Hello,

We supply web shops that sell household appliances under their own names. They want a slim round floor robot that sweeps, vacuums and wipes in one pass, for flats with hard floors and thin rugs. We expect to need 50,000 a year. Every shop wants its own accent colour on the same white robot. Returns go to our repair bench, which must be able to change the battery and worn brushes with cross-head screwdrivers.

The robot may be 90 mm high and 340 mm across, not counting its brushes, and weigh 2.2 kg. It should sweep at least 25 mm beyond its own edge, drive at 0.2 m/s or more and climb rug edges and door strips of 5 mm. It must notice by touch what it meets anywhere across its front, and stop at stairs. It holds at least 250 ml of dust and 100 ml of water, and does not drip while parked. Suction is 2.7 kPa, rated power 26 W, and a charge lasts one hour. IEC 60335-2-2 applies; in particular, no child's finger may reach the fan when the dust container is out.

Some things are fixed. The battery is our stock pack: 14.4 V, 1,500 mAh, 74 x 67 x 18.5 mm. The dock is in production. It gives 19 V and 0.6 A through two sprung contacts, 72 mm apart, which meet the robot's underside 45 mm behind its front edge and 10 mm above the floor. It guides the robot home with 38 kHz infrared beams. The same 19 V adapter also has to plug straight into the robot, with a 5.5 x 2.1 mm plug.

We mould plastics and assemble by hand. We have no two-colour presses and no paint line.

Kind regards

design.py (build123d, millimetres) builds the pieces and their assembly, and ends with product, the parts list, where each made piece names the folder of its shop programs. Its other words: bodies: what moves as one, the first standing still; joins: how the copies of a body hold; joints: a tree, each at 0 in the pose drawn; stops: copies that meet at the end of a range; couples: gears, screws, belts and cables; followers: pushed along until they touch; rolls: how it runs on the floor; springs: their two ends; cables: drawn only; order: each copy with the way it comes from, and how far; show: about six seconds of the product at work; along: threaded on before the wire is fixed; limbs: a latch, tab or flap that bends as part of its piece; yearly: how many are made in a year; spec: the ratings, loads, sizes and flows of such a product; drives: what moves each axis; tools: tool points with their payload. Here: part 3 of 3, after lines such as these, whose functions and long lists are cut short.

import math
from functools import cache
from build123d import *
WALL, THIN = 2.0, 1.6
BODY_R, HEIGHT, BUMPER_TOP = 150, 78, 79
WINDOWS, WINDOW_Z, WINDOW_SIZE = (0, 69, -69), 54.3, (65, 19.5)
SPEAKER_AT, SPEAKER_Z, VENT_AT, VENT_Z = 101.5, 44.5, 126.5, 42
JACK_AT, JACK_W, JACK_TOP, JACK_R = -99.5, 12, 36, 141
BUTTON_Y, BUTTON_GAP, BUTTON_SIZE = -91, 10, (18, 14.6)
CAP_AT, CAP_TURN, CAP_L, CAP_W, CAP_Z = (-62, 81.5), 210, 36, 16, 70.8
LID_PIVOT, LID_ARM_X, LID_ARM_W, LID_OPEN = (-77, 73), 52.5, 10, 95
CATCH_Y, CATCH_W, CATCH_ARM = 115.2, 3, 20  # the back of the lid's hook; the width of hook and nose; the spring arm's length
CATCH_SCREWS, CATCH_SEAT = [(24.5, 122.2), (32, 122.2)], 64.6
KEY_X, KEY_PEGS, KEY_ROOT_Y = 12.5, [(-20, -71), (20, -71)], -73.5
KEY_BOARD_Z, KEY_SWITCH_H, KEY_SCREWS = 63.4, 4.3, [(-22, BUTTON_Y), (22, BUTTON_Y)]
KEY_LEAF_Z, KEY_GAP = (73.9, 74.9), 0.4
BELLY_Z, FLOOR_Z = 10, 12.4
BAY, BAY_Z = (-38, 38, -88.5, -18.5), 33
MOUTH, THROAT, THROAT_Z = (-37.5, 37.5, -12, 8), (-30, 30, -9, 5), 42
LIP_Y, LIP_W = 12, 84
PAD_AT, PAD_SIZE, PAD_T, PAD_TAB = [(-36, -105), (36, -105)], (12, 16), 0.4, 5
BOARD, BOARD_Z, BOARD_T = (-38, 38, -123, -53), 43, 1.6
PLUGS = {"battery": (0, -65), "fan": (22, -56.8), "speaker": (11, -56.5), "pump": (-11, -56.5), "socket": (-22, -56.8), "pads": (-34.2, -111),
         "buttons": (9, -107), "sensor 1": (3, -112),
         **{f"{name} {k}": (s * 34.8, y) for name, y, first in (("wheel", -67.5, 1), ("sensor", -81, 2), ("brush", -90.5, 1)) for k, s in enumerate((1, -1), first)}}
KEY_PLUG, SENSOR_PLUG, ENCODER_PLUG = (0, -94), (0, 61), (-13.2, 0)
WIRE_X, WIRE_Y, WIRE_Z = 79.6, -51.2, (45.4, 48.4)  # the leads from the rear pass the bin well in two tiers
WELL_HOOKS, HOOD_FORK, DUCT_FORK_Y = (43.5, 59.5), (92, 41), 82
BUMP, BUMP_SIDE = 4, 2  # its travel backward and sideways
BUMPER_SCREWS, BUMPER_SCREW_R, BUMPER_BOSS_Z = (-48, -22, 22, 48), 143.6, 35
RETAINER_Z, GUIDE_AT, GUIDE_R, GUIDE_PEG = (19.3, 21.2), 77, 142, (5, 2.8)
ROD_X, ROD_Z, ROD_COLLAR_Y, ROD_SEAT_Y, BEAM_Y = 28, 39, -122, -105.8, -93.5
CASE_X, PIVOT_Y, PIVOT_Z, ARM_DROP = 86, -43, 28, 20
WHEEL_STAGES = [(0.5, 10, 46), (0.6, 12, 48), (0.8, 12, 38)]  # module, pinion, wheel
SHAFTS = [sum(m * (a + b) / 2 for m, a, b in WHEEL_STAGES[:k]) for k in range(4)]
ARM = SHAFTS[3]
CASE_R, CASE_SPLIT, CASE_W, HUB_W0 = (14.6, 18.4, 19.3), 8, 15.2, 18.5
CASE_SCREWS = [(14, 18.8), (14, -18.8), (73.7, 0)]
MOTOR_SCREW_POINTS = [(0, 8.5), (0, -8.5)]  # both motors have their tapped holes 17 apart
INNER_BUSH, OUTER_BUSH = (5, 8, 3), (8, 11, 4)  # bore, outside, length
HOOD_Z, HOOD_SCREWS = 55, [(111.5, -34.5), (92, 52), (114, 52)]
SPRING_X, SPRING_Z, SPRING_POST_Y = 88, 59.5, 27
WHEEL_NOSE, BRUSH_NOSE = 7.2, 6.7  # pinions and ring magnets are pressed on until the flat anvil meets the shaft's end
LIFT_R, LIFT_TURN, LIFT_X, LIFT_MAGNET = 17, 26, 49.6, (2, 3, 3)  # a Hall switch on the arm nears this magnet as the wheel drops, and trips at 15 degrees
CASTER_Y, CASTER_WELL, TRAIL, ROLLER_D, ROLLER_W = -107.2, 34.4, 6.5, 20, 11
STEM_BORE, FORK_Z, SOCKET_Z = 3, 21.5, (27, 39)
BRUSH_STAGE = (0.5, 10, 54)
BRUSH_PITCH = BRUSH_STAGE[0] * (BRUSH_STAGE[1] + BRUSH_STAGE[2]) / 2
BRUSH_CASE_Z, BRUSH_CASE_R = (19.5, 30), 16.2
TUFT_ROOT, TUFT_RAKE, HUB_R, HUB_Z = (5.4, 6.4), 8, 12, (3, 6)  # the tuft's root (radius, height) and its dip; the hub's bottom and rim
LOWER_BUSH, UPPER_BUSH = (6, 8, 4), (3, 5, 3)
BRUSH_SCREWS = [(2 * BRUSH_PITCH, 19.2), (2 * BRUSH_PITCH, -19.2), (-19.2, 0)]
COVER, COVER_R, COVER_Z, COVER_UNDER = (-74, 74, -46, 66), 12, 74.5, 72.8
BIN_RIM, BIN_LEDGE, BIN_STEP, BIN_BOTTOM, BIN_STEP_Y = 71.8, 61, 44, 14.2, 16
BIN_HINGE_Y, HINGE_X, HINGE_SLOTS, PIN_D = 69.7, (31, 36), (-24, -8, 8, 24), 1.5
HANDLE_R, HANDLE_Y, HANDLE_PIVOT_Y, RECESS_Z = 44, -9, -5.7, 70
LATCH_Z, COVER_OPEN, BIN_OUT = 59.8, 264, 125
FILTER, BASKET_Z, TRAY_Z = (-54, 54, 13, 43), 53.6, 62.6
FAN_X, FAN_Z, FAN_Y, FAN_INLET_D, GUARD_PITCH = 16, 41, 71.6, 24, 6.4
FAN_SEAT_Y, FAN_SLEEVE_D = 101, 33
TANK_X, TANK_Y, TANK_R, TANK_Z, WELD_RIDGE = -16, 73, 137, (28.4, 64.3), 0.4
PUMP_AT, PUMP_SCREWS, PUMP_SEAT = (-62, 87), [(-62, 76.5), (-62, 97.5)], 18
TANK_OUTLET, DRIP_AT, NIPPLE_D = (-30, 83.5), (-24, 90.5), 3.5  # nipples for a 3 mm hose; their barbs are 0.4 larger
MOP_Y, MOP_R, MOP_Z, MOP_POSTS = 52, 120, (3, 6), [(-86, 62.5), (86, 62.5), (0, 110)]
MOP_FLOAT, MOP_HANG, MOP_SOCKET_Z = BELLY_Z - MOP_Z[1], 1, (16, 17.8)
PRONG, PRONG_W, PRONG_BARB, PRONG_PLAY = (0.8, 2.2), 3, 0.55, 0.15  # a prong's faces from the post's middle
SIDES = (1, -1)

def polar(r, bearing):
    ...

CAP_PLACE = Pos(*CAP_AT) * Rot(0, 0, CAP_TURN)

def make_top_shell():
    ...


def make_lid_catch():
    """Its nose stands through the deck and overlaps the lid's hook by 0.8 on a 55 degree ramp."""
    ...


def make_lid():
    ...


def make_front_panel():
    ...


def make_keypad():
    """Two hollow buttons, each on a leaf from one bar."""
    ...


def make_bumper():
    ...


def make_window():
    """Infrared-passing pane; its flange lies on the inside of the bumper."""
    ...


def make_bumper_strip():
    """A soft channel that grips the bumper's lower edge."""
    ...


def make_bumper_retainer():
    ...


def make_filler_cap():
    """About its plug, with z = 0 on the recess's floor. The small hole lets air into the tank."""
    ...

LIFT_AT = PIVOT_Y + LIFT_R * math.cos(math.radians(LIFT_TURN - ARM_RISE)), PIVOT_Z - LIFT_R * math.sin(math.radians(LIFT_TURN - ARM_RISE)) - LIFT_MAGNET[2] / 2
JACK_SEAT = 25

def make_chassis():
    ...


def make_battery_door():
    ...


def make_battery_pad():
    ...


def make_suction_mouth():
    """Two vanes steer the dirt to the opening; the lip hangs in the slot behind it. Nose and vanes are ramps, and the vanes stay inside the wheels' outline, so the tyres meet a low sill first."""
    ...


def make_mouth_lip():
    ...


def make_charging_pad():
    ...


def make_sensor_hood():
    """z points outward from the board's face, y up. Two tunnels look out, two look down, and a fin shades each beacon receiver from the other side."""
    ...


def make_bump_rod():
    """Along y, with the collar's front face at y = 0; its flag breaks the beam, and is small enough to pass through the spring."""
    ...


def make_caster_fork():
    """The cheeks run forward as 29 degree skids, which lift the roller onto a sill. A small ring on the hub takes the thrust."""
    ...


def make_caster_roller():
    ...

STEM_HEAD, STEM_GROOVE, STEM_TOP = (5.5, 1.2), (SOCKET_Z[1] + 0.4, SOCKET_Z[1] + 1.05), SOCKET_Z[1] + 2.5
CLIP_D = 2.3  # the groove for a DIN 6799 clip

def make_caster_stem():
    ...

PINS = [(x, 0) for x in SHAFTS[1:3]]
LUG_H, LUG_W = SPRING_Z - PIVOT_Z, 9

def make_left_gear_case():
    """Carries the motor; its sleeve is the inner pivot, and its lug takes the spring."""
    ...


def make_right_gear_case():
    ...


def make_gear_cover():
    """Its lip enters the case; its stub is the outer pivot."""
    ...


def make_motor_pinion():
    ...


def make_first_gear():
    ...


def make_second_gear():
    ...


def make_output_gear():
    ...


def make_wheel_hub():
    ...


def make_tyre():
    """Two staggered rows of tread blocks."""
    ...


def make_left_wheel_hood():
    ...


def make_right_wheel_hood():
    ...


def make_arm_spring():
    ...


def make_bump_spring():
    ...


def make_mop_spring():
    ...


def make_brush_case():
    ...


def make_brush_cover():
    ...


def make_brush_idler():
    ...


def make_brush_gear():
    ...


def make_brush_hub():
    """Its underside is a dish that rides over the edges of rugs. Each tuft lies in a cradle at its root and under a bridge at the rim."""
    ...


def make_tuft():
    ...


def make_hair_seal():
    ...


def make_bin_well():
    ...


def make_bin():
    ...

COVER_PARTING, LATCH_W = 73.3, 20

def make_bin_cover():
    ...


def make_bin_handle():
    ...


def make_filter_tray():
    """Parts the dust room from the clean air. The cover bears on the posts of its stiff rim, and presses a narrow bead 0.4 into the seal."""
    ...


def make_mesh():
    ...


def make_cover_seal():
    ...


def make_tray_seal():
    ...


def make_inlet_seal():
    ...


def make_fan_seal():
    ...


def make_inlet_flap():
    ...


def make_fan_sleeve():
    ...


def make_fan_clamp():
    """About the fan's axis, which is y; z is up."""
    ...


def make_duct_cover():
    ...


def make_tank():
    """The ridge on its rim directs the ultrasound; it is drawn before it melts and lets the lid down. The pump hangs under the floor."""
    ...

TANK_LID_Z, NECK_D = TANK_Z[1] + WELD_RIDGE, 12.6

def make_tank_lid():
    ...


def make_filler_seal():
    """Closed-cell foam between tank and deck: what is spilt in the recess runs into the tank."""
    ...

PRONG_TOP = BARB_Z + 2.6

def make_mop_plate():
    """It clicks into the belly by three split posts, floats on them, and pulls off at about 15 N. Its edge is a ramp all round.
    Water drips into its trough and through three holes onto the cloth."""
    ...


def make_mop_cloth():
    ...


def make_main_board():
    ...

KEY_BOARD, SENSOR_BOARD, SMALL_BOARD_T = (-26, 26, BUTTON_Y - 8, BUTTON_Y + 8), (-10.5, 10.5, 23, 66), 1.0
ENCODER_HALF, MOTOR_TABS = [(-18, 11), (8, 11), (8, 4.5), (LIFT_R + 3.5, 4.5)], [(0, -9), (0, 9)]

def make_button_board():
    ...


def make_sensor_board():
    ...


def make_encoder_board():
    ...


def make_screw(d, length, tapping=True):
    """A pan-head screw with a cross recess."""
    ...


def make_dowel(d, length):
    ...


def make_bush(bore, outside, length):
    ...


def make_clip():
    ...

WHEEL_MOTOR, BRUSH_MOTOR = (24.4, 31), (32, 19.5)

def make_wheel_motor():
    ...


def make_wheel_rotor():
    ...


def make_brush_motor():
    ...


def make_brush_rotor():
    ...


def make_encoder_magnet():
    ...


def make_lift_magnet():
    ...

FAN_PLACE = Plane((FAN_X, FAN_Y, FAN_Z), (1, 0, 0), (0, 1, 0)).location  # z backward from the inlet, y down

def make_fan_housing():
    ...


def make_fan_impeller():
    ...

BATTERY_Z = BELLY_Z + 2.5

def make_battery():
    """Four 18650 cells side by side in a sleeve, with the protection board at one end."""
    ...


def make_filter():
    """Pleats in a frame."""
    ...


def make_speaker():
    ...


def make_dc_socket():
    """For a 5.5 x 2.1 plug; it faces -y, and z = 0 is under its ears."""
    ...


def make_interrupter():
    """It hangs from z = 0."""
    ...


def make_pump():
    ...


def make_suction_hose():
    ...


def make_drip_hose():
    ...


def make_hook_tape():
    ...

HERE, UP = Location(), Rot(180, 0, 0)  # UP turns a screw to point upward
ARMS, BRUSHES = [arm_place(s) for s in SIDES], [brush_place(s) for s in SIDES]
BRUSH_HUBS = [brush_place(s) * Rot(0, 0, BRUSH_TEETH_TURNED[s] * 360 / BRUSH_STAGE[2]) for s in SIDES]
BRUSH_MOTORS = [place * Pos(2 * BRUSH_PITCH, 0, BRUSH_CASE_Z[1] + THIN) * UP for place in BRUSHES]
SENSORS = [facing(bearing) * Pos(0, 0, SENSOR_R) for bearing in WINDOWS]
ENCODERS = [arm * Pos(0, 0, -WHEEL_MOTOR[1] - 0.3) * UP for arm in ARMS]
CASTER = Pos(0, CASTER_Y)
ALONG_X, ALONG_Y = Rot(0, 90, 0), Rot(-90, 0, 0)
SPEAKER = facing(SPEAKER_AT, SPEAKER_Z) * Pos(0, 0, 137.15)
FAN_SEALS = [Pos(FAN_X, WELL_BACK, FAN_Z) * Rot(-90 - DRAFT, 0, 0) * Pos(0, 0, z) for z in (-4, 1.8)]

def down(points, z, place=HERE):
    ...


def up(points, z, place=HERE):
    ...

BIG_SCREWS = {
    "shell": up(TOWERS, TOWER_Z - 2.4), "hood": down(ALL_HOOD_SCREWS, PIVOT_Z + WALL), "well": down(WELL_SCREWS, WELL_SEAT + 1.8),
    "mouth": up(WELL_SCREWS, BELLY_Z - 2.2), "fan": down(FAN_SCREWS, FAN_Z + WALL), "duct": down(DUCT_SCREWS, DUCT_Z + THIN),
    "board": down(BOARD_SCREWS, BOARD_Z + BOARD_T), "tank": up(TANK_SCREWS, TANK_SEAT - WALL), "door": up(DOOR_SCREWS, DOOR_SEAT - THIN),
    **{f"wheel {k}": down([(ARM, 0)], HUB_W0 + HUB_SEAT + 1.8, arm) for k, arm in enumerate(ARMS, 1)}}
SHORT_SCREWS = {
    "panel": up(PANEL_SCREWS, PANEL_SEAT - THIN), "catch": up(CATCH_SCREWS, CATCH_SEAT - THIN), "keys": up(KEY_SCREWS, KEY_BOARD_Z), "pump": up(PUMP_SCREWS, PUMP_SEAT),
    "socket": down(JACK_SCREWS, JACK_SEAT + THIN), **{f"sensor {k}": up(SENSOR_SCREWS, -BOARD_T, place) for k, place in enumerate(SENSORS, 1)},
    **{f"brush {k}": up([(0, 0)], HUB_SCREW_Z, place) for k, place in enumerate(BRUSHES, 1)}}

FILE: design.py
SMALL_SCREWS = {
    "retainer": up([polar(BUMPER_SCREW_R, bearing) for bearing in BUMPER_SCREWS], RETAINER_Z[0]),
    **{f"brush case {k}": down(BRUSH_SCREWS, BRUSH_CASE_Z[1] + THIN, place) for k, place in enumerate(BRUSHES, 1)}}
LONG_SCREWS = {f"case {k}": down(CASE_SCREWS, CASE_W, arm) for k, arm in enumerate(ARMS, 1)}
WHEEL_MOTOR_SCREWS = {f"wheel motor {k}": down(MOTOR_SCREW_POINTS, 2, arm) for k, arm in enumerate(ARMS, 1)}
BRUSH_MOTOR_SCREWS = {f"brush motor {k}": down(MOTOR_SCREW_POINTS, THIN, place) for k, place in enumerate(BRUSH_MOTORS, 1)}
SCREW_KINDS = {"Screw": BIG_SCREWS, "Short screw": SHORT_SCREWS, "Small screw": SMALL_SCREWS, "Case screw": LONG_SCREWS,
               "Wheel motor screw": WHEEL_MOTOR_SCREWS, "Brush motor screw": BRUSH_MOTOR_SCREWS}


def every(kind):
    return [place for places in kind.values() for place in places]


def screws(use):
    """The names of the screws that serve one use."""
    return [f"{name}-{k}" for name, kind in SCREW_KINDS.items() for k, key in enumerate((key for key, places in kind.items() for _ in places), 1) if key == use]


def copies(piece, places):
    return [place * piece for place in places]


if __name__ == "__main__":
    assembly = Compound(children=[
        HERE * make_chassis(),  # Chassis-1
        HERE * make_top_shell(),  # Top shell-1
        HERE * make_lid(),  # Lid-1

        HERE * make_lid_catch(),  # Lid catch-1
        HERE * make_front_panel(),  # Front panel-1
        HERE * make_keypad(),  # Keypad-1
        CAP_PLACE * Pos(0, 0, CAP_Z) * make_filler_cap(),  # Filler cap-1
        HERE * make_bumper(),  # Bumper-1
        *copies(make_window(), [Rot(0, 0, bearing) for bearing in WINDOWS]),  # Window
        HERE * make_bumper_strip(),  # Bumper strip-1
        HERE * make_bumper_retainer(),  # Bumper retainer-1
        *copies(make_bump_rod(), [Pos(s * ROD_X, ROD_COLLAR_Y, ROD_Z) for s in SIDES]),  # Bump rod
        *copies(make_bump_spring(), [Pos(s * ROD_X, ROD_COLLAR_Y + 2, ROD_Z) * ALONG_Y for s in SIDES]),  # Bump spring
        *copies(make_interrupter(), [Pos(s * ROD_X, BEAM_Y, BOARD_Z) for s in SIDES]),  # Interrupter
        ARMS[0] * make_left_gear_case(),  # Left gear case-1
        ARMS[1] * make_right_gear_case(),  # Right gear case-1
        *copies(make_gear_cover(), ARMS),  # Gear cover
        *copies(make_wheel_motor(), ARMS),  # Wheel motor
        *copies(make_wheel_rotor(), ARMS),  # Wheel rotor
        *copies(make_motor_pinion(), [place * Pos(0, 0, z) * UP for places, z in ((ARMS, WHEEL_NOSE), (BRUSH_MOTORS, BRUSH_NOSE)) for place in places]),  # Motor pinion
        *copies(make_first_gear(), [arm * Pos(*PINS[0]) for arm in ARMS]),  # First gear
        *copies(make_second_gear(), [arm * Pos(*PINS[1]) for arm in ARMS]),  # Second gear
        *copies(make_output_gear(), [arm * Pos(ARM, 0) for arm in ARMS]),  # Output gear
        *copies(make_dowel(2, 14), [arm * Pos(*at, 1) for arm in ARMS for at in PINS]),  # Gear pin
        *copies(make_bush(*INNER_BUSH), [arm * Pos(ARM, 0, -0.2) for arm in ARMS]),  # Inner wheel bush
        *copies(make_bush(*OUTER_BUSH), [arm * Pos(ARM, 0, 12.9) for arm in ARMS]),  # Outer wheel bush
        *copies(make_wheel_hub(), [arm * Pos(ARM, 0, HUB_W0) for arm in ARMS]),  # Wheel hub
        *copies(make_tyre(), [arm * Pos(ARM, 0, HUB_W0) for arm in ARMS]),  # Tyre
        *copies(make_encoder_board(), ENCODERS),  # Encoder board
        *copies(make_encoder_magnet(), [place * Pos(0, 0, 3.3) for place in ENCODERS]),  # Encoder magnet
        *copies(make_lift_magnet(), [Pos(s * LIFT_X, *LIFT_AT) for s in SIDES]),  # Lift magnet
        HERE * make_left_wheel_hood(),  # Left wheel hood-1
        HERE * make_right_wheel_hood(),  # Right wheel hood-1
        *copies(make_arm_spring(), [Pos(s * SPRING_X, PIVOT_Y + LUG_W / 2, SPRING_Z) * ALONG_Y for s in SIDES]),  # Arm spring
        CASTER * make_caster_fork(),  # Caster fork-1
        CASTER * make_caster_stem(),  # Caster stem-1
        CASTER * Pos(0, 0, STEM_GROOVE[0]) * make_clip(),  # Caster clip-1
        CASTER * Pos(0, TRAIL, ROLLER_D / 2) * ALONG_X * make_caster_roller(),  # Caster roller-1
        CASTER * Pos(-8, TRAIL, ROLLER_D / 2) * ALONG_X * make_dowel(2, 16),  # Caster axle-1
        *copies(make_brush_case(), BRUSHES),  # Brush case
        *copies(make_brush_cover(), BRUSHES),  # Brush cover
        *copies(make_brush_motor(), BRUSH_MOTORS),  # Brush motor
        *copies(make_brush_rotor(), BRUSH_MOTORS),  # Brush rotor
        *copies(make_brush_idler(), [place * Pos(BRUSH_PITCH, 0) for place in BRUSHES]),  # Brush idler
        *copies(make_dowel(2, 12), [place * Pos(BRUSH_PITCH, 0, BRUSH_CASE_Z[0] - 1) for place in BRUSHES]),  # Idler pin
        *copies(make_bush(*LOWER_BUSH), [place * Pos(0, 0, BELLY_Z + 0.2) for place in BRUSHES]),  # Lower spindle bush
        *copies(make_bush(*UPPER_BUSH), [place * Pos(0, 0, BRUSH_CASE_Z[1]) for place in BRUSHES]),  # Upper spindle bush
        *copies(make_brush_gear(), BRUSH_HUBS),  # Brush gear
        *copies(make_brush_hub(), BRUSH_HUBS),  # Brush hub
        *copies(make_tuft(), [place * Rot(0, 0, turn) for place in BRUSH_HUBS for turn in (0, 180)]),  # Tuft
        *copies(make_hair_seal(), [place * Pos(0, 0, BELLY_Z - 1) for place in BRUSHES]),  # Hair seal
        HERE * make_suction_mouth(),  # Suction mouth-1
        Pos(0, LIP_Y, BELLY_Z) * make_mouth_lip(),  # Mouth lip-1
        HERE * make_bin_well(),  # Bin well-1
        HERE * make_bin(),  # Bin-1
        HERE * make_bin_cover(),  # Bin cover-1
        HERE * make_bin_handle(),  # Bin handle-1
        Pos(-HINGE_X[1], BIN_HINGE_Y, BIN_RIM) * ALONG_X * make_dowel(PIN_D, 2 * HINGE_X[1]),  # Cover pin-1
        *copies(make_dowel(PIN_D, 10), [Pos(s * (HANDLE_R - 0.5) - 5, HANDLE_PIVOT_Y, BIN_RIM) * ALONG_X for s in SIDES]),  # Handle pin
        Pos(0, 0, COVER_UNDER - 1.5) * make_cover_seal(),  # Cover seal-1
        Pos(0, 0, BIN_LEDGE) * make_tray_seal(),  # Tray seal-1
        HERE * make_filter_tray(),  # Filter tray-1
        Pos(0, 0, BASKET_Z + 1.5) * make_mesh(),  # Mesh-1
        Pos(0, 0, BASKET_Z + 2) * make_filter(),  # Filter-1
        Pos(0, 0, BIN_STEP + THIN) * make_inlet_flap(),  # Inlet flap-1
        Pos(0, 0, BIN_STEP - 3) * make_inlet_seal(),  # Inlet seal-1
        *copies(make_fan_seal(), FAN_SEALS),  # Fan seal
        FAN_PLACE * make_fan_housing(),  # Fan housing-1
        FAN_PLACE * make_fan_impeller(),  # Fan impeller-1
        Pos(FAN_X, FAN_SEAT_Y, FAN_Z) * ALONG_Y * make_fan_sleeve(),  # Fan sleeve-1
        Pos(FAN_X, FAN_SEAT_Y, FAN_Z) * make_fan_clamp(),  # Fan clamp-1
        HERE * make_duct_cover(),  # Duct cover-1
        HERE * make_tank(),  # Tank-1
        HERE * make_tank_lid(),  # Tank lid-1
        Pos(*CAP_AT, TANK_LID_Z + THIN) * make_filler_seal(),  # Filler seal-1
        HERE * make_pump(),  # Pump-1
        HERE * make_suction_hose(),  # Suction hose-1
        HERE * make_drip_hose(),  # Drip hose-1
        HERE * make_mop_plate(),  # Mop plate-1
        *copies(make_mop_spring(), down(MOP_POSTS, MOP_Z[1])),  # Mop spring
        *copies(make_hook_tape(), [Pos(*at, MOP_Z[0] - 0.5) for at in ((-45, 68), (45, 68), (0, 101))]),  # Hook tape
        HERE * make_mop_cloth(),  # Mop cloth-1
        Pos(0, (BAY[2] + BAY[3]) / 2, BATTERY_Z) * make_battery(),  # Battery-1
        Pos(0, (BAY[2] + BAY[3]) / 2, BELLY_Z + 1.8) * make_battery_pad(),  # Battery pad-1
        HERE * make_battery_door(),  # Battery door-1
        *copies(make_charging_pad(), down(PAD_AT, BELLY_Z - PAD_T)),  # Charging pad
        Rot(0, 0, JACK_AT) * Pos(0, -JACK_R, JACK_SEAT) * make_dc_socket(),  # DC socket-1
        SPEAKER * make_speaker(),  # Speaker-1
        Pos(0, 0, BOARD_Z) * make_main_board(),  # Main board-1
        Pos(0, 0, KEY_BOARD_Z) * make_button_board(),  # Button board-1
        *copies(make_sensor_hood(), SENSORS),  # Sensor hood
        *copies(make_sensor_board(), [place * Pos(0, 0, -BOARD_T) for place in SENSORS]),  # Sensor board
        *copies(make_screw(2.9, 9.5), every(BIG_SCREWS)),  # Screw
        *copies(make_screw(2.2, 6.5), every(SHORT_SCREWS)),  # Short screw
        *copies(make_screw(2.2, 9.5), every(SMALL_SCREWS)),  # Small screw
        *copies(make_screw(2.2, 13), every(LONG_SCREWS)),  # Case screw
        *copies(make_screw(3, 5, False), every(WHEEL_MOTOR_SCREWS)),  # Wheel motor screw
        *copies(make_screw(2.5, 4, False), every(BRUSH_MOTOR_SCREWS)),  # Brush motor screw
    ])


# ================================================================ the product
WHITE, BLACK, GEAR = "#f6f6f4 plastic", "#1c1c1e plastic", "#eeeade plastic"
POM = "acetal (POM)"
MADE = [
    ("ABS", WHITE, ["Top shell", "Lid", "Front panel", "Bumper", "Bumper retainer"]),
    ("ABS", "#b4b6b8 plastic", ["Keypad", "Wheel hub", "Tank", "Tank lid", "Mop plate"]),
    ("ABS", BLACK, ["Chassis", "Battery door", "Suction mouth", "Sensor hood", "Left gear case", "Right gear case", "Gear cover", "Left wheel hood", "Right wheel hood",
                    "Brush case", "Brush cover", "Brush hub", "Bin well", "Bin", "Bin cover", "Bin handle", "Fan clamp", "Duct cover"]),
    (POM, GEAR, ["First gear", "Second gear", "Output gear", "Brush idler", "Brush gear", "Bump rod", "Caster roller", "Lid catch"]), (POM, BLACK, ["Caster fork"]),
    ("PC", "#101014 plastic", ["Window"]), ("PP", "#8a8d90 plastic", ["Filter tray"]),
    ("TPE", "#f4650f plastic", ["Bumper strip"]), ("TPE", "black rubber", ["Tyre", "Mouth lip"]),
    ("silicone", "black rubber", ["Filler cap", "Fan sleeve"]), ("rubber EPDM", "black rubber", ["Inlet flap"]),
    ("foam", "black foam", ["Cover seal", "Tray seal", "Inlet seal", "Fan seal", "Filler seal", "Battery pad"]),
    ("felt", "grey felt", ["Hair seal"]), ("felt", "#9db4c8 felt", ["Mop cloth"]),
    ("fabric", "white fabric", ["Mesh"]),
    ("brass C360", "brass", ["Motor pinion"]), ("brass C260", "nickel", ["Charging pad"]),
    ("cold-heading steel C10C", "zinc steel", ["Caster stem"]), ("stainless steel 304", "stainless steel", ["Arm spring", "Bump spring", "Mop spring"]),
    ("FR4", "green plastic", ["Main board", "Button board", "Sensor board", "Encoder board"]),
]
WHEEL_MOTOR_NAME, BRUSH_MOTOR_NAME = "DC motor RF-370 12 V 1.3 W 4600 rpm, rear shaft", "DC motor RF-500 12 V 0.6 W 4600 rpm"
FAN_NAME = "brushless blower motor with centrifugal fan, 14.4 V 18 W 30000 rpm 2.7 kPa, PWM input and speed output"


def tapped(d, pitch):
    return [{"male": False, "d": d, "pitch": pitch, "from": [*at, 0], "to": [*at, -3.5]} for at in MOTOR_SCREW_POINTS]


def unit(name, material, finish, grams, **more):
    return {"bought": name, "material": material, "finish": finish, "grams": grams, **more}


pieces = {name: {"folder": name.lower().replace(" ", "_"), "material": material, "finish": finish} for material, finish, names in MADE for name in names} | {
    "Wheel motor": unit(WHEEL_MOTOR_NAME, "steel", "zinc steel", 34, threads=tapped(3, 0.5)), "Wheel rotor": unit(WHEEL_MOTOR_NAME, "steel", "steel", 17),
    "Brush motor": unit(BRUSH_MOTOR_NAME, "steel", "zinc steel", 31, threads=tapped(2.5, 0.45)), "Brush rotor": unit(BRUSH_MOTOR_NAME, "steel", "steel", 14),
    "Fan housing": unit(FAN_NAME, "PBT-GF30", "grey plastic", 80), "Fan impeller": unit(FAN_NAME, "PBT-GF30", BLACK, 25),
    "Encoder magnet": unit("plastic-bonded ferrite ring magnet 13 x 2 x 2.4, 12 poles", "ferrite", "#303032 plastic", 1.2),
    "Lift magnet": unit("NdFeB block magnet 3 x 3 x 2, N35", "steel", "nickel", 0.14),
    "Battery": unit("Li-ion battery pack 4S 18650 14.4 V 1500 mAh with protection board and thermistor", "steel", "#1e6fd0 plastic", 190),
    "Pump": unit("micro diaphragm water pump 5 V 0.5 W with check and anti-siphon valves", "PP", "grey plastic", 14),
    "Suction hose": unit("silicone hose 5 x 3, 26 long", "silicone", "white rubber", 0.4, tube=5),
    "Drip hose": unit("silicone hose 5 x 3, 32 long", "silicone", "white rubber", 0.5, tube=5),
    "Filter": unit("pleated air filter 108 x 30 x 9 with a soft edge", "fabric", "white fabric", 8),
    "Tuft": unit("nylon bristle tuft 3 x 62", "PA6", "#121212 plastic", 0.6, flexible=True),
    "Hook tape": unit("hook-and-loop tape 60 x 16, self-adhesive hook half with sew-on loop half", "fabric", "black fabric", 0.4),
    "Speaker": unit("speaker 28 mm 8 ohm 1 W", "steel", BLACK, 7),
    "DC socket": unit("DC socket 5.5 x 2.1, 24 V 2 A, with ears", "PBT-GF30", BLACK, 3),
    "Interrupter": unit("slotted photo-interrupter, 3 mm gap", "PC", BLACK, 0.3),
    "Screw": {"bought": "TAPPING 2.9x9.5"}, "Short screw": {"bought": "TAPPING 2.2x6.5"}, "Small screw": {"bought": "TAPPING 2.2x9.5"}, "Case screw": {"bought": "TAPPING 2.2x13"},
    # The motor screws are set with thread lock
    "Wheel motor screw": {"bought": "ISO7045 M3x5"}, "Brush motor screw": {"bought": "ISO7045 M2.5x4"}, "Caster clip": {"bought": f"DIN6799 {CLIP_D}"},
    "Gear pin": unit("steel pin 2 x 14, knurled at one end", "steel", "steel", 0.35), "Idler pin": unit("steel pin 2 x 12, knurled at one end", "steel", "steel", 0.3),
    "Caster axle": unit("steel pin 2 x 16", "steel", "zinc steel", 0.4), "Handle pin": unit("steel pin 1.5 x 10, knurled at one end", "steel", "zinc steel", 0.14),
    **{name: unit("oiled sintered bronze bush {} x {} x {}, knurled outside".format(*size), "sintered bronze", "bronze", grams) for name, size, grams in (
        ("Inner wheel bush", INNER_BUSH, 0.6), ("Outer wheel bush", OUTER_BUSH, 1.5), ("Lower spindle bush", LOWER_BUSH, 0.6), ("Upper spindle bush", UPPER_BUSH, 0.25))},
    "Cover pin": unit("stainless steel hinge pin 1.5 x 72, knurled at one end", "stainless steel 304", "stainless steel", 1),
}
pieces["Charging pad"]["set"] = True

X, Y, Z = [1, 0, 0], [0, 1, 0], [0, 0, 1]
ABOVE, BELOW, BEHIND, AHEAD = Z, [0, 0, -1], Y, [0, -1, 0]


def point(place, x=0.0, y=0.0, z=0.0):
    return [round(v, 3) for v in (place * Pos(x, y, z)).position]


def hinge(name, on, at, axis, **more):
    return {"name": name, "type": "hinge", "on": on, "moves": name, "at": list(at), "axis": axis, **more}


def slide(name, at, axis, travel, **more):
    return {"name": name, "type": "slide", "on": "chassis", "moves": name, "at": list(at), "axis": axis, "range": [0, travel], **more}


def put(names, way=None, travel=30):
    return {"put": [names] if isinstance(names, str) else names} | ({"from": list(way), "travel": travel} if way else {})


def group(name, *steps):
    return {"group": name, "steps": list(steps)}


bodies = {
    "chassis": ["Chassis-1"],
    "bumper": ["Bumper-1", "Window-1", "Window-2", "Window-3", "Bumper strip-1", "Bumper retainer-1", *screws("retainer")],
    "lid": ["Lid-1"], "fan": ["Fan impeller-1"], "roller": ["Caster roller-1"], "handle": ["Bin handle-1"],
    "caster": ["Caster fork-1", "Caster stem-1", "Caster clip-1", "Caster axle-1"],
    "bin": ["Bin-1", "Cover pin-1", "Tray seal-1", "Filter tray-1", "Mesh-1", "Filter-1", "Inlet flap-1", "Inlet seal-1"],
    "mop": ["Mop plate-1", "Mop cloth-1", "Hook tape-1", "Hook tape-2", "Hook tape-3"],
    "bin cover": ["Bin cover-1", "Cover seal-1", "Handle pin-1", "Handle pin-2"],
}
joints = [
    slide("bumper", (0, -BODY_R, ROD_Z), Y, BUMP),  # it also gives sideways along the flanks of its slots, and each end can go back alone
    hinge("lid", "chassis", (0, *LID_PIVOT), X, range=[0, LID_OPEN], holds_by="hand"),  # open it leans on its stop, shut the catch holds it
    slide("bin", (0, 10, BIN_RIM), Z, BIN_OUT, comes_out=True, holds_by="hand", after={"lid": LID_OPEN}),
    hinge("bin cover", "bin", (0, BIN_HINGE_Y, BIN_RIM), [-1, 0, 0], range=[0, COVER_OPEN], holds_by="hand", after={"lid": LID_OPEN, "bin": BIN_OUT, "latch": 5}),
    hinge("handle", "bin cover", (0, HANDLE_PIVOT_Y, BIN_RIM), X, range=[0, 90], after={"lid": LID_OPEN}),
    hinge("fan", "chassis", (FAN_X, FAN_Y, FAN_Z), AHEAD),
    hinge("caster", "chassis", (0, CASTER_Y, FORK_Z), Z),
    hinge("roller", "caster", (0, CASTER_Y + TRAIL, ROLLER_D / 2), X),
    slide("mop", (0, DRIP_AT[1], MOP_SOCKET_Z[0]), Z, MOP_FLOAT, range=[-MOP_HANG, MOP_FLOAT], lifted=True, holds_by="load"),  # the floor bears it against its springs
]
joins = [
    *[[f"Window-{k}", "Bumper-1", "glue"] for k in (1, 2, 3)], *[[f"Charging pad-{k}", "Chassis-1", "stake"] for k in (1, 2)],
    ["Caster stem-1", "Caster fork-1", "press"], ["Caster axle-1", "Caster fork-1", "snap"], ["Cover pin-1", "Bin-1", "press"],
    ["Handle pin-1", "Bin cover-1", "press"], ["Handle pin-2", "Bin cover-1", "press"], ["Cover seal-1", "Bin cover-1", "glue"],
    ["Tray seal-1", "Bin-1", "glue"], ["Inlet seal-1", "Bin-1", "glue"], ["Inlet flap-1", "Bin-1", "glue"], ["Filter-1", "Filter tray-1", "press"],
    ["Filter tray-1", "Tray seal-1", "rests"], ["Fan seal-1", "Bin well-1", "glue"], ["Fan seal-2", "Bin well-1", "glue"], ["Battery pad-1", "Battery door-1", "glue"],
    ["Tank lid-1", "Tank-1", "weld"], ["Filler seal-1", "Tank lid-1", "glue"],  # the weld is by ultrasound
    ["Filler cap-1", "Tank lid-1", "press"], ["Suction hose-1", "Pump-1", "press"], ["Drip hose-1", "Pump-1", "press"],
    ["Suction hose-1", "Tank-1", "press"], *[[f"Lift magnet-{k}", "Chassis-1", "glue"] for k in (1, 2)],
    ["Speaker-1", "Chassis-1", "glue"], ["Fan sleeve-1", "Fan housing-1", "press"], *[[f"Hook tape-{k}", "Mop plate-1", "glue"] for k in (1, 2, 3)],
    *[[f"Hook tape-{k}", "Mop cloth-1", "sew"] for k in (1, 2, 3)],  # the loop half is sewn to the cloth, and peels off with it for washing
]
couples, drives, wheel_groups, brush_steps = [], [], [], []
# Three springs of 0.5 N and the plate's own weight press the cloth down; the wheels keep the rest of the load.
springs = [{"copy": f"Mop spring-{k}", "from": ["mop", [*at, MOP_Z[1]]], "to": ["chassis", [*at, MOP_SOCKET_Z[0]]]} for k, at in enumerate(MOP_POSTS, 1)]
followers = [{"joint": "catch", "between": ["Lid catch-1", "Lid-1"], "toward": -1}]
stops = [{"joint": "lid", "at": 0, "between": ["Lid-1", "Top shell-1"]}, {"joint": "lid", "at": LID_OPEN, "between": ["Lid-1", "Front panel-1"]},
         {"joint": "bin", "at": 0, "between": ["Bin-1", "Bin well-1"]}, {"joint": "handle", "at": 0, "between": ["Bin handle-1", "Bin cover-1"]},
         {"joint": "bin cover", "at": COVER_OPEN, "between": ["Bin cover-1", "Bin-1"]},
         *[{"joint": "bumper", "at": at, "between": ["Bumper retainer-1", "Chassis-1"]} for at in (0, BUMP)],
         {"joint": "mop", "at": -MOP_HANG, "between": ["mop prong 1", "Chassis-1"]}, {"joint": "mop", "at": MOP_FLOAT, "between": ["Mop plate-1", "Chassis-1"]}]

for k, (s, side) in enumerate(zip(SIDES, ("left", "right")), 1):
    arm, brush, out, back = ARMS[k - 1], BRUSHES[k - 1], [s, 0, 0], [-s, 0, 0]
    case, hood = f"{side.title()} gear case-1", f"{side.title()} wheel hood-1"
    n = lambda piece: f"{piece}-{k}"
    pins, tufts = [f"Gear pin-{2 * k - j}" for j in (1, 0)], [f"Tuft-{2 * k - j}" for j in (1, 0)]
    brush_pinion = f"Motor pinion-{k + 2}"
    train = [(f"{side} wheel rotor", n("Motor pinion")), (f"{side} first gear", n("First gear")), (f"{side} second gear", n("Second gear")), (f"{side} wheel", n("Output gear"))]
    brush_train = [(f"{side} brush rotor", brush_pinion), (f"{side} brush idler", n("Brush idler")), (f"{side} brush", n("Brush gear"))]
    bodies |= {name: [gear] for name, gear in train + brush_train} | {
        f"{side} arm": [case, n("Gear cover"), n("Wheel motor"), n("Encoder board"), n("Inner wheel bush"), n("Outer wheel bush"), *pins,
                        *screws(f"case {k}"), *screws(f"wheel motor {k}")],
        f"{side} wheel rotor": [n("Wheel rotor"), n("Motor pinion"), n("Encoder magnet")],
        f"{side} wheel": [n("Output gear"), n("Wheel hub"), n("Tyre"), *screws(f"wheel {k}")],
        f"{side} brush rotor": [n("Brush rotor"), brush_pinion],
        f"{side} brush": [n("Brush gear"), n("Brush hub"), *tufts, *screws(f"brush {k}")],
        f"{side} rod": [n("Bump rod")]}
    joints += [hinge(f"{side} arm", "chassis", point(arm), [-1, 0, 0], range=[0, ARM_DROP], lifted=True), slide(f"{side} rod", (s * ROD_X, ROD_COLLAR_Y, ROD_Z), Y, BUMP + 0.1)]
    joints += [hinge(name, f"{side} arm", point(arm, x), X) for (name, _), x in zip(train, SHAFTS)]
    joints += [hinge(name, "chassis", point(brush, j * BRUSH_PITCH, 0, BRUSH_CASE_Z[0]), Z) for (name, _), j in zip(brush_train, (2, 1, 0))]
    for gears, stages in ((train, WHEEL_STAGES), (brush_train, [BRUSH_STAGE] * 2)):
        couples += [{"follows": a[0], "drive": b[0], "ratio": -wheel / pinion, "between": [a[1], b[1]]} for a, b, (_, pinion, wheel) in zip(gears, gears[1:], stages)][::-1]
    # Wheels: 2.6 mN m through 58 to 1 at 73%. Brushes: 1.2 mN m through 29 to 1 at 80%.
    drives += [{"joint": f"{side} wheel", "by": [n("Wheel motor"), n("Wheel rotor")], "rated": 0.11, "peak": 0.5, "speed": 475},
               {"joint": f"{side} brush", "by": [n("Brush motor"), n("Brush rotor")], "rated": 0.028, "peak": 0.12, "speed": 945}]
    stops += [{"joint": f"{side} arm", "at": at, "between": [case, hood]} for at in (0, ARM_DROP)]
    springs += [{"copy": n("Arm spring"), "from": [f"{side} arm", [s * SPRING_X, PIVOT_Y + LUG_W / 2, SPRING_Z]], "to": ["chassis", [s * SPRING_X, SPRING_POST_Y, SPRING_Z]]},
                {"copy": n("Bump spring"), "from": [f"{side} rod", [s * ROD_X, ROD_COLLAR_Y + 2, ROD_Z]], "to": ["chassis", [s * ROD_X, ROD_SEAT_Y, ROD_Z]]}]
    followers += [{"joint": f"{side} rod", "between": [n("Bump rod"), "Bumper-1"], "toward": -1}]
    joins += [[n("Motor pinion"), n("Wheel rotor"), "press"], [n("Encoder magnet"), n("Wheel rotor"), "press"], [brush_pinion, n("Brush rotor"), "press"],
              [n("Encoder board"), n("Wheel motor"), "solder"], [n("Tyre"), n("Wheel hub"), "overmould"], [n("Idler pin"), n("Brush case"), "press"],
              [n("Hair seal"), "Chassis-1", "glue"], [n("Interrupter"), "Main board-1", "solder"],
              [n("Inner wheel bush"), case, "press"], [n("Outer wheel bush"), n("Gear cover"), "press"],
              [n("Lower spindle bush"), n("Brush case"), "press"], [n("Upper spindle bush"), n("Brush cover"), "press"],
              *[[name, case, "press"] for name in pins], *[[name, n("Brush hub"), "glue"] for name in tufts]]
    wheel_groups += [
        group(f"{side} tyre", put(n("Wheel hub")), {"put": [n("Tyre")], "in_place": "poured"}),  # it is moulded over the hub
        group(f"{side} cover", put(n("Gear cover")), put(n("Outer wheel bush"), back)),
        group(f"{side} drive", put(case), put(n("Inner wheel bush"), out), put([n("Wheel motor"), n("Wheel rotor")], back), put(screws(f"wheel motor {k}"), out), put(n("Motor pinion"), out),
              put(n("Encoder board"), back), put(n("Encoder magnet"), back), put(pins, out), put(n("First gear"), out), put(n("Output gear"), out), put(n("Second gear"), out, 40),
              put(f"@{side} cover", out), put(screws(f"case {k}"), out), put(f"@{side} tyre", out), put(screws(f"wheel {k}"), out)),
        put(f"@{side} drive", ABOVE, 80), put(hood, ABOVE, 60), put(n("Arm spring"), ABOVE)]
    brush_steps += [
        group(f"{side} brush motor", put(n("Brush cover")), put(n("Upper spindle bush"), BELOW), put([n("Brush motor"), n("Brush rotor")], ABOVE),
              put(screws(f"brush motor {k}"), BELOW), put(brush_pinion, BELOW)),
        group(f"{side} brush case", put(n("Brush case")), put(n("Lower spindle bush"), BELOW)),
        put(f"@{side} brush case", ABOVE, 60), put(n("Idler pin"), ABOVE, 50), put(n("Brush gear"), ABOVE, 60), put(n("Brush idler"), ABOVE, 50),
        put(f"@{side} brush motor", ABOVE, 50), put(screws(f"brush case {k}"), ABOVE, 50), put(n("Hair seal"), BELOW),
        group(f"{side} brush", put(n("Brush hub")), *[put(name, point(Rot(0, 0, 180 * j) * Location((0, 0, 0), BRUSH_HUBS[k - 1].orientation) * Rot(0, TUFT_RAKE, 0), 1), 15) for j, name in enumerate(tufts)]),
        put(f"@{side} brush", BELOW), put(screws(f"brush {k}"), BELOW)]
# The fan's 41 mm wheel runs at 64 m/s, and 55% of rho u^2 is 2.7 kPa; 4.3 mN m at that speed is 75% of its 18 W.
drives += [{"joint": "fan", "by": ["Fan housing-1", "Fan impeller-1"], "rated": 0.0043, "peak": 0.007, "speed": 180000}]

inward = [[*polar(-1, bearing), 0] for bearing in WINDOWS]
order = [
    put("Chassis-1"), put(["Charging pad-1", "Charging pad-2"], BELOW), put(["Lift magnet-1", "Lift magnet-2"], ABOVE, 50),
    group("roller", put("Caster roller-1"), put("Caster axle-1", X)), group("caster", put("Caster fork-1"), put("Caster stem-1", BELOW), put("@roller", BELOW)),
    put("@caster", BELOW, 40), put("Caster clip-1", [-1, 0, 0], 8),
    group("mouth", put("Suction mouth-1"), put("Mouth lip-1", ABOVE)), put("@mouth", BELOW), put(screws("mouth"), BELOW),
    *wheel_groups, put(screws("hood"), ABOVE, 60), *brush_steps,
    group("well", put("Bin well-1"), put("Fan seal-1", AHEAD, 10), put("Fan seal-2", BEHIND, 10)), put("@well", ABOVE, 70), put(screws("well"), ABOVE, 50),
    group("fan", put(["Fan housing-1", "Fan impeller-1"]), put("Fan sleeve-1", BEHIND)), put("@fan", ABOVE, 70), put("Fan clamp-1", ABOVE, 40), put(screws("fan"), ABOVE, 40),
    put("Duct cover-1", ABOVE, 50), put(screws("duct"), ABOVE),
    # Tank, pump and hoses are joined on the bench and tried for leaks before they go in.
    group("pump", put("Pump-1"), put("Suction hose-1", X), put("Drip hose-1", X)),
    group("tank", put("Tank-1"), put("Tank lid-1", ABOVE), put("Filler seal-1", ABOVE), put("@pump", BELOW), put(screws("pump"), BELOW)),
    put("@tank", ABOVE, 70), put(screws("tank"), BELOW),
    put("Speaker-1", ABOVE, 50), put("DC socket-1", ABOVE, 60), put(screws("socket"), ABOVE, 60),
    *[step for k in (1, 2) for step in (group(f"rod {k}", put(f"Bump rod-{k}"), put(f"Bump spring-{k}", BEHIND)), put(f"@rod {k}", ABOVE, 40))],
    group("board", put("Main board-1"), put(["Interrupter-1", "Interrupter-2"], BELOW)), put("@board", ABOVE, 40), put(screws("board"), ABOVE, 40),
    *[step for k in (1, 2, 3) for step in (group(f"sensor {k}", put(f"Sensor hood-{k}"), put(f"Sensor board-{k}", inward[k - 1]), put(screws(f"sensor {k}"), inward[k - 1])), put(f"@sensor {k}", ABOVE, 60))],
    group("cover", put("Bin cover-1"), put("Bin handle-1", ABOVE), put("Handle pin-1", X, 40), put("Handle pin-2", [-1, 0, 0], 40), put("Cover seal-1", BELOW)),
    group("bin", put("Bin-1"), put("Inlet seal-1", BELOW, 40), put("Inlet flap-1", ABOVE, 40), put("Tray seal-1", ABOVE), put("Filter tray-1", ABOVE), put("Mesh-1", ABOVE), put("Filter-1", ABOVE),
          put("@cover", ABOVE), put("Cover pin-1", X, 80)),
    put("@bin", ABOVE, 70),
    group("panel", put("Front panel-1"), put("Keypad-1", BELOW)),
    group("top", put("Top shell-1"), put("Filler cap-1", ABOVE), put("Lid-1", ABOVE), put("@panel", ABOVE), put(screws("panel"), BELOW),
          {"put": ["Lid catch-1"], "path": [[0, 0.95, 0], [0, 0, -20]]}, put(screws("catch"), BELOW), put("Button board-1", BELOW), put(screws("keys"), BELOW)),
    put("@top", ABOVE, 70), put(screws("shell"), BELOW, 60),
    group("bumper", put("Bumper-1"), *[put(f"Window-{k}", inward[k - 1], 10) for k in (1, 2, 3)], put("Bumper strip-1", BELOW)),
    put("@bumper", AHEAD, 160), {"put": ["Bumper retainer-1"], "from": BELOW, "travel": 30}, put(screws("retainer"), BELOW),
    put("Battery-1", BELOW, 40), group("door", put("Battery door-1"), put("Battery pad-1", ABOVE)), put("@door", BELOW), put(screws("door"), BELOW),
    group("mop", put("Mop plate-1"), put([f"Mop spring-{k}" for k in (1, 2, 3)], ABOVE), put([f"Hook tape-{k}" for k in (1, 2, 3)], BELOW), put("Mop cloth-1", BELOW)),
    put("@mop", BELOW),
]

limbs = [
    {"name": "latch", "of": "Bin cover-1", "box": [[-LATCH_W / 2 - 0.5, COVER[2] - 1, LATCH_Z - 3], [LATCH_W / 2 + 0.5, COVER[2] + 1.6, COVER_UNDER - 0.5]],
     "at": [0, COVER[2] + 0.7, COVER_UNDER - 0.5], "axis": [-1, 0, 0], "range": [0, 5]},
    {"name": "catch", "of": "Lid catch-1", "box": [[-CATCH_W, CATCH_Y - 1, 60], [CATCH_ARM - 0.1, CATCH_Y + 4, 75]],
     "at": [CATCH_ARM - 0.1, CATCH_Y + 2.3, CATCH_SEAT], "axis": [0, 0, -1], "range": [0, 3]},
    {"name": "flap", "of": "Inlet flap-1", "box": [[-40, THROAT[2] - 2.5, -1], [40, THROAT[3] + 3, 2]], "at": [0, THROAT[2] - 2.5, BIN_STEP + THIN + 0.5], "axis": X, "range": [0, 50]},
    *[{"name": name, "of": "Keypad-1", "box": [[min(s * 2, s * 25), BUTTON_Y - 9, 68], [max(s * 2, s * 25), KEY_ROOT_Y - 0.1, 80]],
       "at": [s * KEY_X, KEY_ROOT_Y - 0.1, KEY_LEAF_Z[0]], "axis": X, "range": [0, 2.1]} for s, name in zip(SIDES, ("power button", "home button"))],
    *[{"name": f"mop prong {k}", "of": "Mop plate-1", "box": [[x + min(0, s * 4), y - 2, MOP_Z[1] + 0.1], [x + max(0, s * 4), y + 2, PRONG_TOP + 1]],
       "at": [x + s * sum(PRONG) / 2, y, MOP_Z[1] + 0.1], "axis": [0, -s, 0], "range": [0, 2.2]} for k, ((x, y), s) in enumerate(((at, s) for at in MOP_POSTS for s in SIDES), 1)],
]

def lead(d, colours, corners, start="chassis"):
    """A bundle of wires, one of each colour, that runs straight from corner to corner with bends of over three diameters."""
    colours, corners = colours.split(), [Vector(corner) for corner in corners]
    spread = d / 2 / math.sin(math.pi / len(colours)) + 0.02 if colours[1:] else 0
    ways = [(b - a).normalized() for a, b in zip(corners, corners[1:])]
    side = Plane(corners[0], z_dir=ways[0]).x_dir * spread
    steps = [(corners[0], ways[0], side)]
    for corner, before, after in zip(corners[1:], ways, ways[1:]):
        angle = before.get_angle(after)
        reach = (3.2 * d + spread) * math.tan(math.radians(angle) / 2)
        steps += [(corner - before * reach, before, side)] * ((corner - before * reach - steps[-1][0]).length > 1)
        side = side.rotate(Axis((0, 0, 0), before.cross(after)), angle)
        steps += [(corner + after * reach, after, side)] * (2 * reach > 1)
    steps = [step for step in steps if (step[0] - corners[-1]).length > 1] + [(corners[-1], ways[-1], side)]
    rounded = lambda vector: [round(v, 3) for v in vector]
    return [{"d": d, "finish": f"{colour} rubber",
             "through": [["chassis" if j else start, rounded(at + out.rotate(Axis((0, 0, 0), way), 360 * k / len(colours))), rounded(way)] for j, (at, way, out) in enumerate(steps)]}
            for k, colour in enumerate(colours)]


def into(plug, z, pin_y=0.0):
    """Down from height z into a plug of the main board."""
    x, y = PLUGS[plug]
    return [(x, y + pin_y, z), (x, y + pin_y, BOARD_Z + BOARD_T + {"fan": 6, "socket": 6, "pads": 6, "speaker": 4.5}.get(plug, 4.2))]


def past_well(side, tier, plug):
    """Forward between the bin well and a wheel's hood, inward through the well's hooks, and up behind the main board."""
    z, riser, top = WIRE_Z[tier], (PLUGS[plug][0] + side * 10, side * 36.3)[tier], (57, 60.5)[tier]
    return [(side * WIRE_X, WIRE_Y, z), (riser, WIRE_Y, z), (riser, WIRE_Y, top), *into(plug, top)]


def over_hood(side, x):
    """Through the fork on a wheel's hood, and down to the upper tier."""
    y, z = HOOD_FORK[1], HOOD_Z + 2
    return [(side * x, y, z), (side * WIRE_X, y, z), (side * WIRE_X, 5, WIRE_Z[1])]


# Rails
#   14.4 V, 1.8 A rated, 3 A fuse: from the battery's protection board, by its 3-wire lead with the thermistor, 24 AWG.
#     An FDS9435A switches it to all loads. The power key or a charging voltage turns it on, and the controller holds it; off, the board draws under 0.05 mA.
#   19 V, 0.6 A: from the charging pads or the DC socket, two wires each, 24 AWG, each through its own diode, then a 1 A fuse and a clamp.
#     A CN3704 charges the pack with 0.5 A to 16.8 V, watches its thermistor, and wakes a flat pack without the controller.
#   5 V, 2 A: TPS54202 from the switched battery rail, for the pump, the amplifier and the 3.3 V regulator.
#   3.3 V, 0.8 A: AMS1117, for the controller, gyro, Wi-Fi module, sensors, encoders and buttons.
# Loads and inputs
#   The controller pulses the 12 V motors at a duty that keeps them to 12 V; each bridge input has a timer channel of its own.
#   Wheel motors, 0.15 A, 0.9 A at the limit: a DRV8871 bridge each. One 6-wire lead, 28 AWG, also serves the Hall encoder and the wheel-drop switch.
#   Fan, 1.25 A: its own driver; a 4-wire lead, 24 AWG, with PWM in and speed out.
#   Pump, 0.1 A at 5 V: an AO3400A with diode; 2 wires in the outer ways of a 3-way PicoBlade plug.
#   Speaker, 1 W: PAM8302A; 2 wires in a 2-way JST ZH plug. Neither this plug nor the pump's fits a brush outlet.
#   Obstacle and drop sensors: six analogue inputs and one emitter switch. Dock beacon: 38 kHz receivers, left and right of the front fin
#     and at each side, on four inputs. A 7-wire lead goes to each of the three boards.
#   Bump interrupters: on the main board. Buttons: a 4-wire lead. There is no brake or stop button; either button, or a dropped wheel, stops all drives.
TAB_Y, TAB_Z, PAD_RISER_X = PAD_AT[0][1] - PAD_SIZE[1] / 2 + 2, FLOOR_Z + PAD_T, BOARD[0] - 4
PUMP_TAIL = (PUMP_AT[0] - 16, PUMP_AT[1], FLOOR_Z + 7.3)
PAIR, FOUR, SIX, SEVEN = "red black", "red black yellow blue", "red black yellow blue green white", "red black yellow blue green white grey"
cables = [
    # The battery's lead lies in a loop on the bay's roof, long enough to unplug it with the battery out.
    *lead(1.2, "red white black", [(17, -66, BATTERY_Z + 18.5), (17, -66, 37), (17, -98, 37), (-17, -98, 37), (-17, -85, 37), (0, -85, BOARD_Z - 3.5),
                                   (0, PLUGS["battery"][1] - 9.3, BOARD_Z - 3.5)]),
    *lead(1.2, FOUR, [point(FAN_PLACE, 0, -6, 37), point(FAN_PLACE, 0, -6, 46), (38, 116, 58), (WIRE_X, 101, 58), (WIRE_X, 66, 58), (WIRE_X, 42, WIRE_Z[0]), *past_well(1, 0, "fan")]),
    *lead(0.9, PAIR, [point(SPEAKER, 0, 11, 2.3), point(SPEAKER, 0, 11, -7), *over_hood(1, 125), *past_well(1, 1, "speaker")]),
    *lead(0.9, PAIR, [PUMP_TAIL, (PUMP_TAIL[0] - 5, *PUMP_TAIL[1:]), (-WIRE_X, 69, 24), (-WIRE_X, 62, WIRE_Z[0]), *past_well(-1, 0, "pump")]),
    *lead(1.2, "black red", [*[(*polar(r, JACK_AT), JACK_SEAT + 5.5) for r in (JACK_R - 5, JACK_R - 11)], *over_hood(-1, 128), *past_well(-1, 1, "socket")]),
    *lead(1.2, "red", [(PAD_AT[1][0], TAB_Y, TAB_Z), (PAD_AT[1][0], -113.3, 32.5), (PAD_RISER_X, -113.3, 32.5), (PAD_RISER_X, -112, 56), *into("pads", 56, -1)]),
    *lead(1.2, "black", [(PAD_AT[0][0], TAB_Y, TAB_Z), (PAD_AT[0][0], TAB_Y, 21), (PAD_RISER_X, -110, 28), (PAD_RISER_X, -110, 56), *into("pads", 56, 1)]),
    *lead(0.9, SEVEN, [point(SENSORS[0], *SENSOR_PLUG, -BOARD_T - 3.6), *into("sensor 1", SENSOR_PLUG[1])]),
    # The buttons' lead lies in a loop, 150 long, so that it is plugged in with the shell held above the chassis.
    *lead(0.9, FOUR, [*[(0, KEY_PLUG[1] - u, KEY_BOARD_Z - 1.8) for u in (4.5, 10)], (-24, -104, 58), (-24, -76, 57), (22, -76, 57), (22, -103, 57), *into("buttons", 57)]),
]
for k, (s, side) in enumerate(zip(SIDES, ("left", "right")), 1):
    cables += lead(0.9, SEVEN, [*[point(SENSORS[k], *SENSOR_PLUG, -BOARD_T - z) for z in (3.6, 12)], (s * 92, -66, 61), (s * 64, -85.5, 61), (s * 46, -85.5, 61), *into(f"sensor {k + 1}", 61)])
    cables += lead(0.9, SIX, [*[point(ENCODERS[k - 1], ENCODER_PLUG[0] - x, 0, SMALL_BOARD_T + 1.8) for x in (4.5, 12)], (s * 41.5, -78, 42), (s * 41.5, -78, 57), *into(f"wheel {k}", 57)], f"{side} arm")
    for colour, tab, pin_y in zip(PAIR.split(), MOTOR_TABS[::-s], (0.6, -0.6)):
        tab_top, bend = (point(BRUSH_MOTORS[k - 1], *tab, -BRUSH_MOTOR[1] - z) for z in (1.5, 6))
        cables += lead(0.9, colour, [tab_top, bend, *into(f"brush {k}", bend[2], pin_y)])

product = {
    "name": "Slim sweeping, vacuuming and mopping robot",
    "yearly": 50000,
    "pieces": pieces, "bodies": bodies, "joins": joins, "joints": joints, "stops": stops, "couples": couples, "followers": followers,
    "springs": springs, "limbs": limbs, "drives": drives, "cables": cables, "order": order,
    "rolls": {"along": AHEAD, "wheels": [["left wheel", "Tyre-1"], ["right wheel", "Tyre-2"], ["roller", "Caster roller-1"]]},
    "tools": [{"on": "Bin-1", "at": [0, 30, 30], "payload_kg": 0.2}],
    "show": [
        {"move": {"roll": 200, "left brush": -720, "right brush": 720, "fan": 3600, "flap": 40}, "seconds": 1.8, "steady": True},
        {"move": {"bumper": BUMP}, "seconds": 0.3},
        {"move": {"bumper": 0, "roll": 120, "left brush": -1080, "right brush": 1080, "fan": 5400}, "seconds": 0.9},
        {"move": {"lid": LID_OPEN, "flap": 0}, "seconds": 0.8},
        {"move": {"handle": 90}, "seconds": 0.4},
        {"move": {"bin": 60}, "seconds": 0.7},
        {"move": {"bin": 0}, "seconds": 0.6},
        {"move": {"handle": 0}, "seconds": 0.3},
        {"move": {"lid": 0}, "seconds": 0.6},
    ],
    "spec": {"grams": 1900, "size": [None, None, BUMPER_TOP], "volts": 14.4, "watts": 26, "run_hours": 1,
             "flows": [{"of": "air", "bar": 0.027, "in": [0, -2, BELLY_Z + 1], "out": [*polar(142, VENT_AT), VENT_Z], "open": {"flap": 50}},
                       {"of": "water", "bar": 0.1, "in": [*CAP_AT, TANK_Z[1] - 5], "out": [*DRIP_AT, BELLY_Z + 0.5], "bore": 1}]},
}
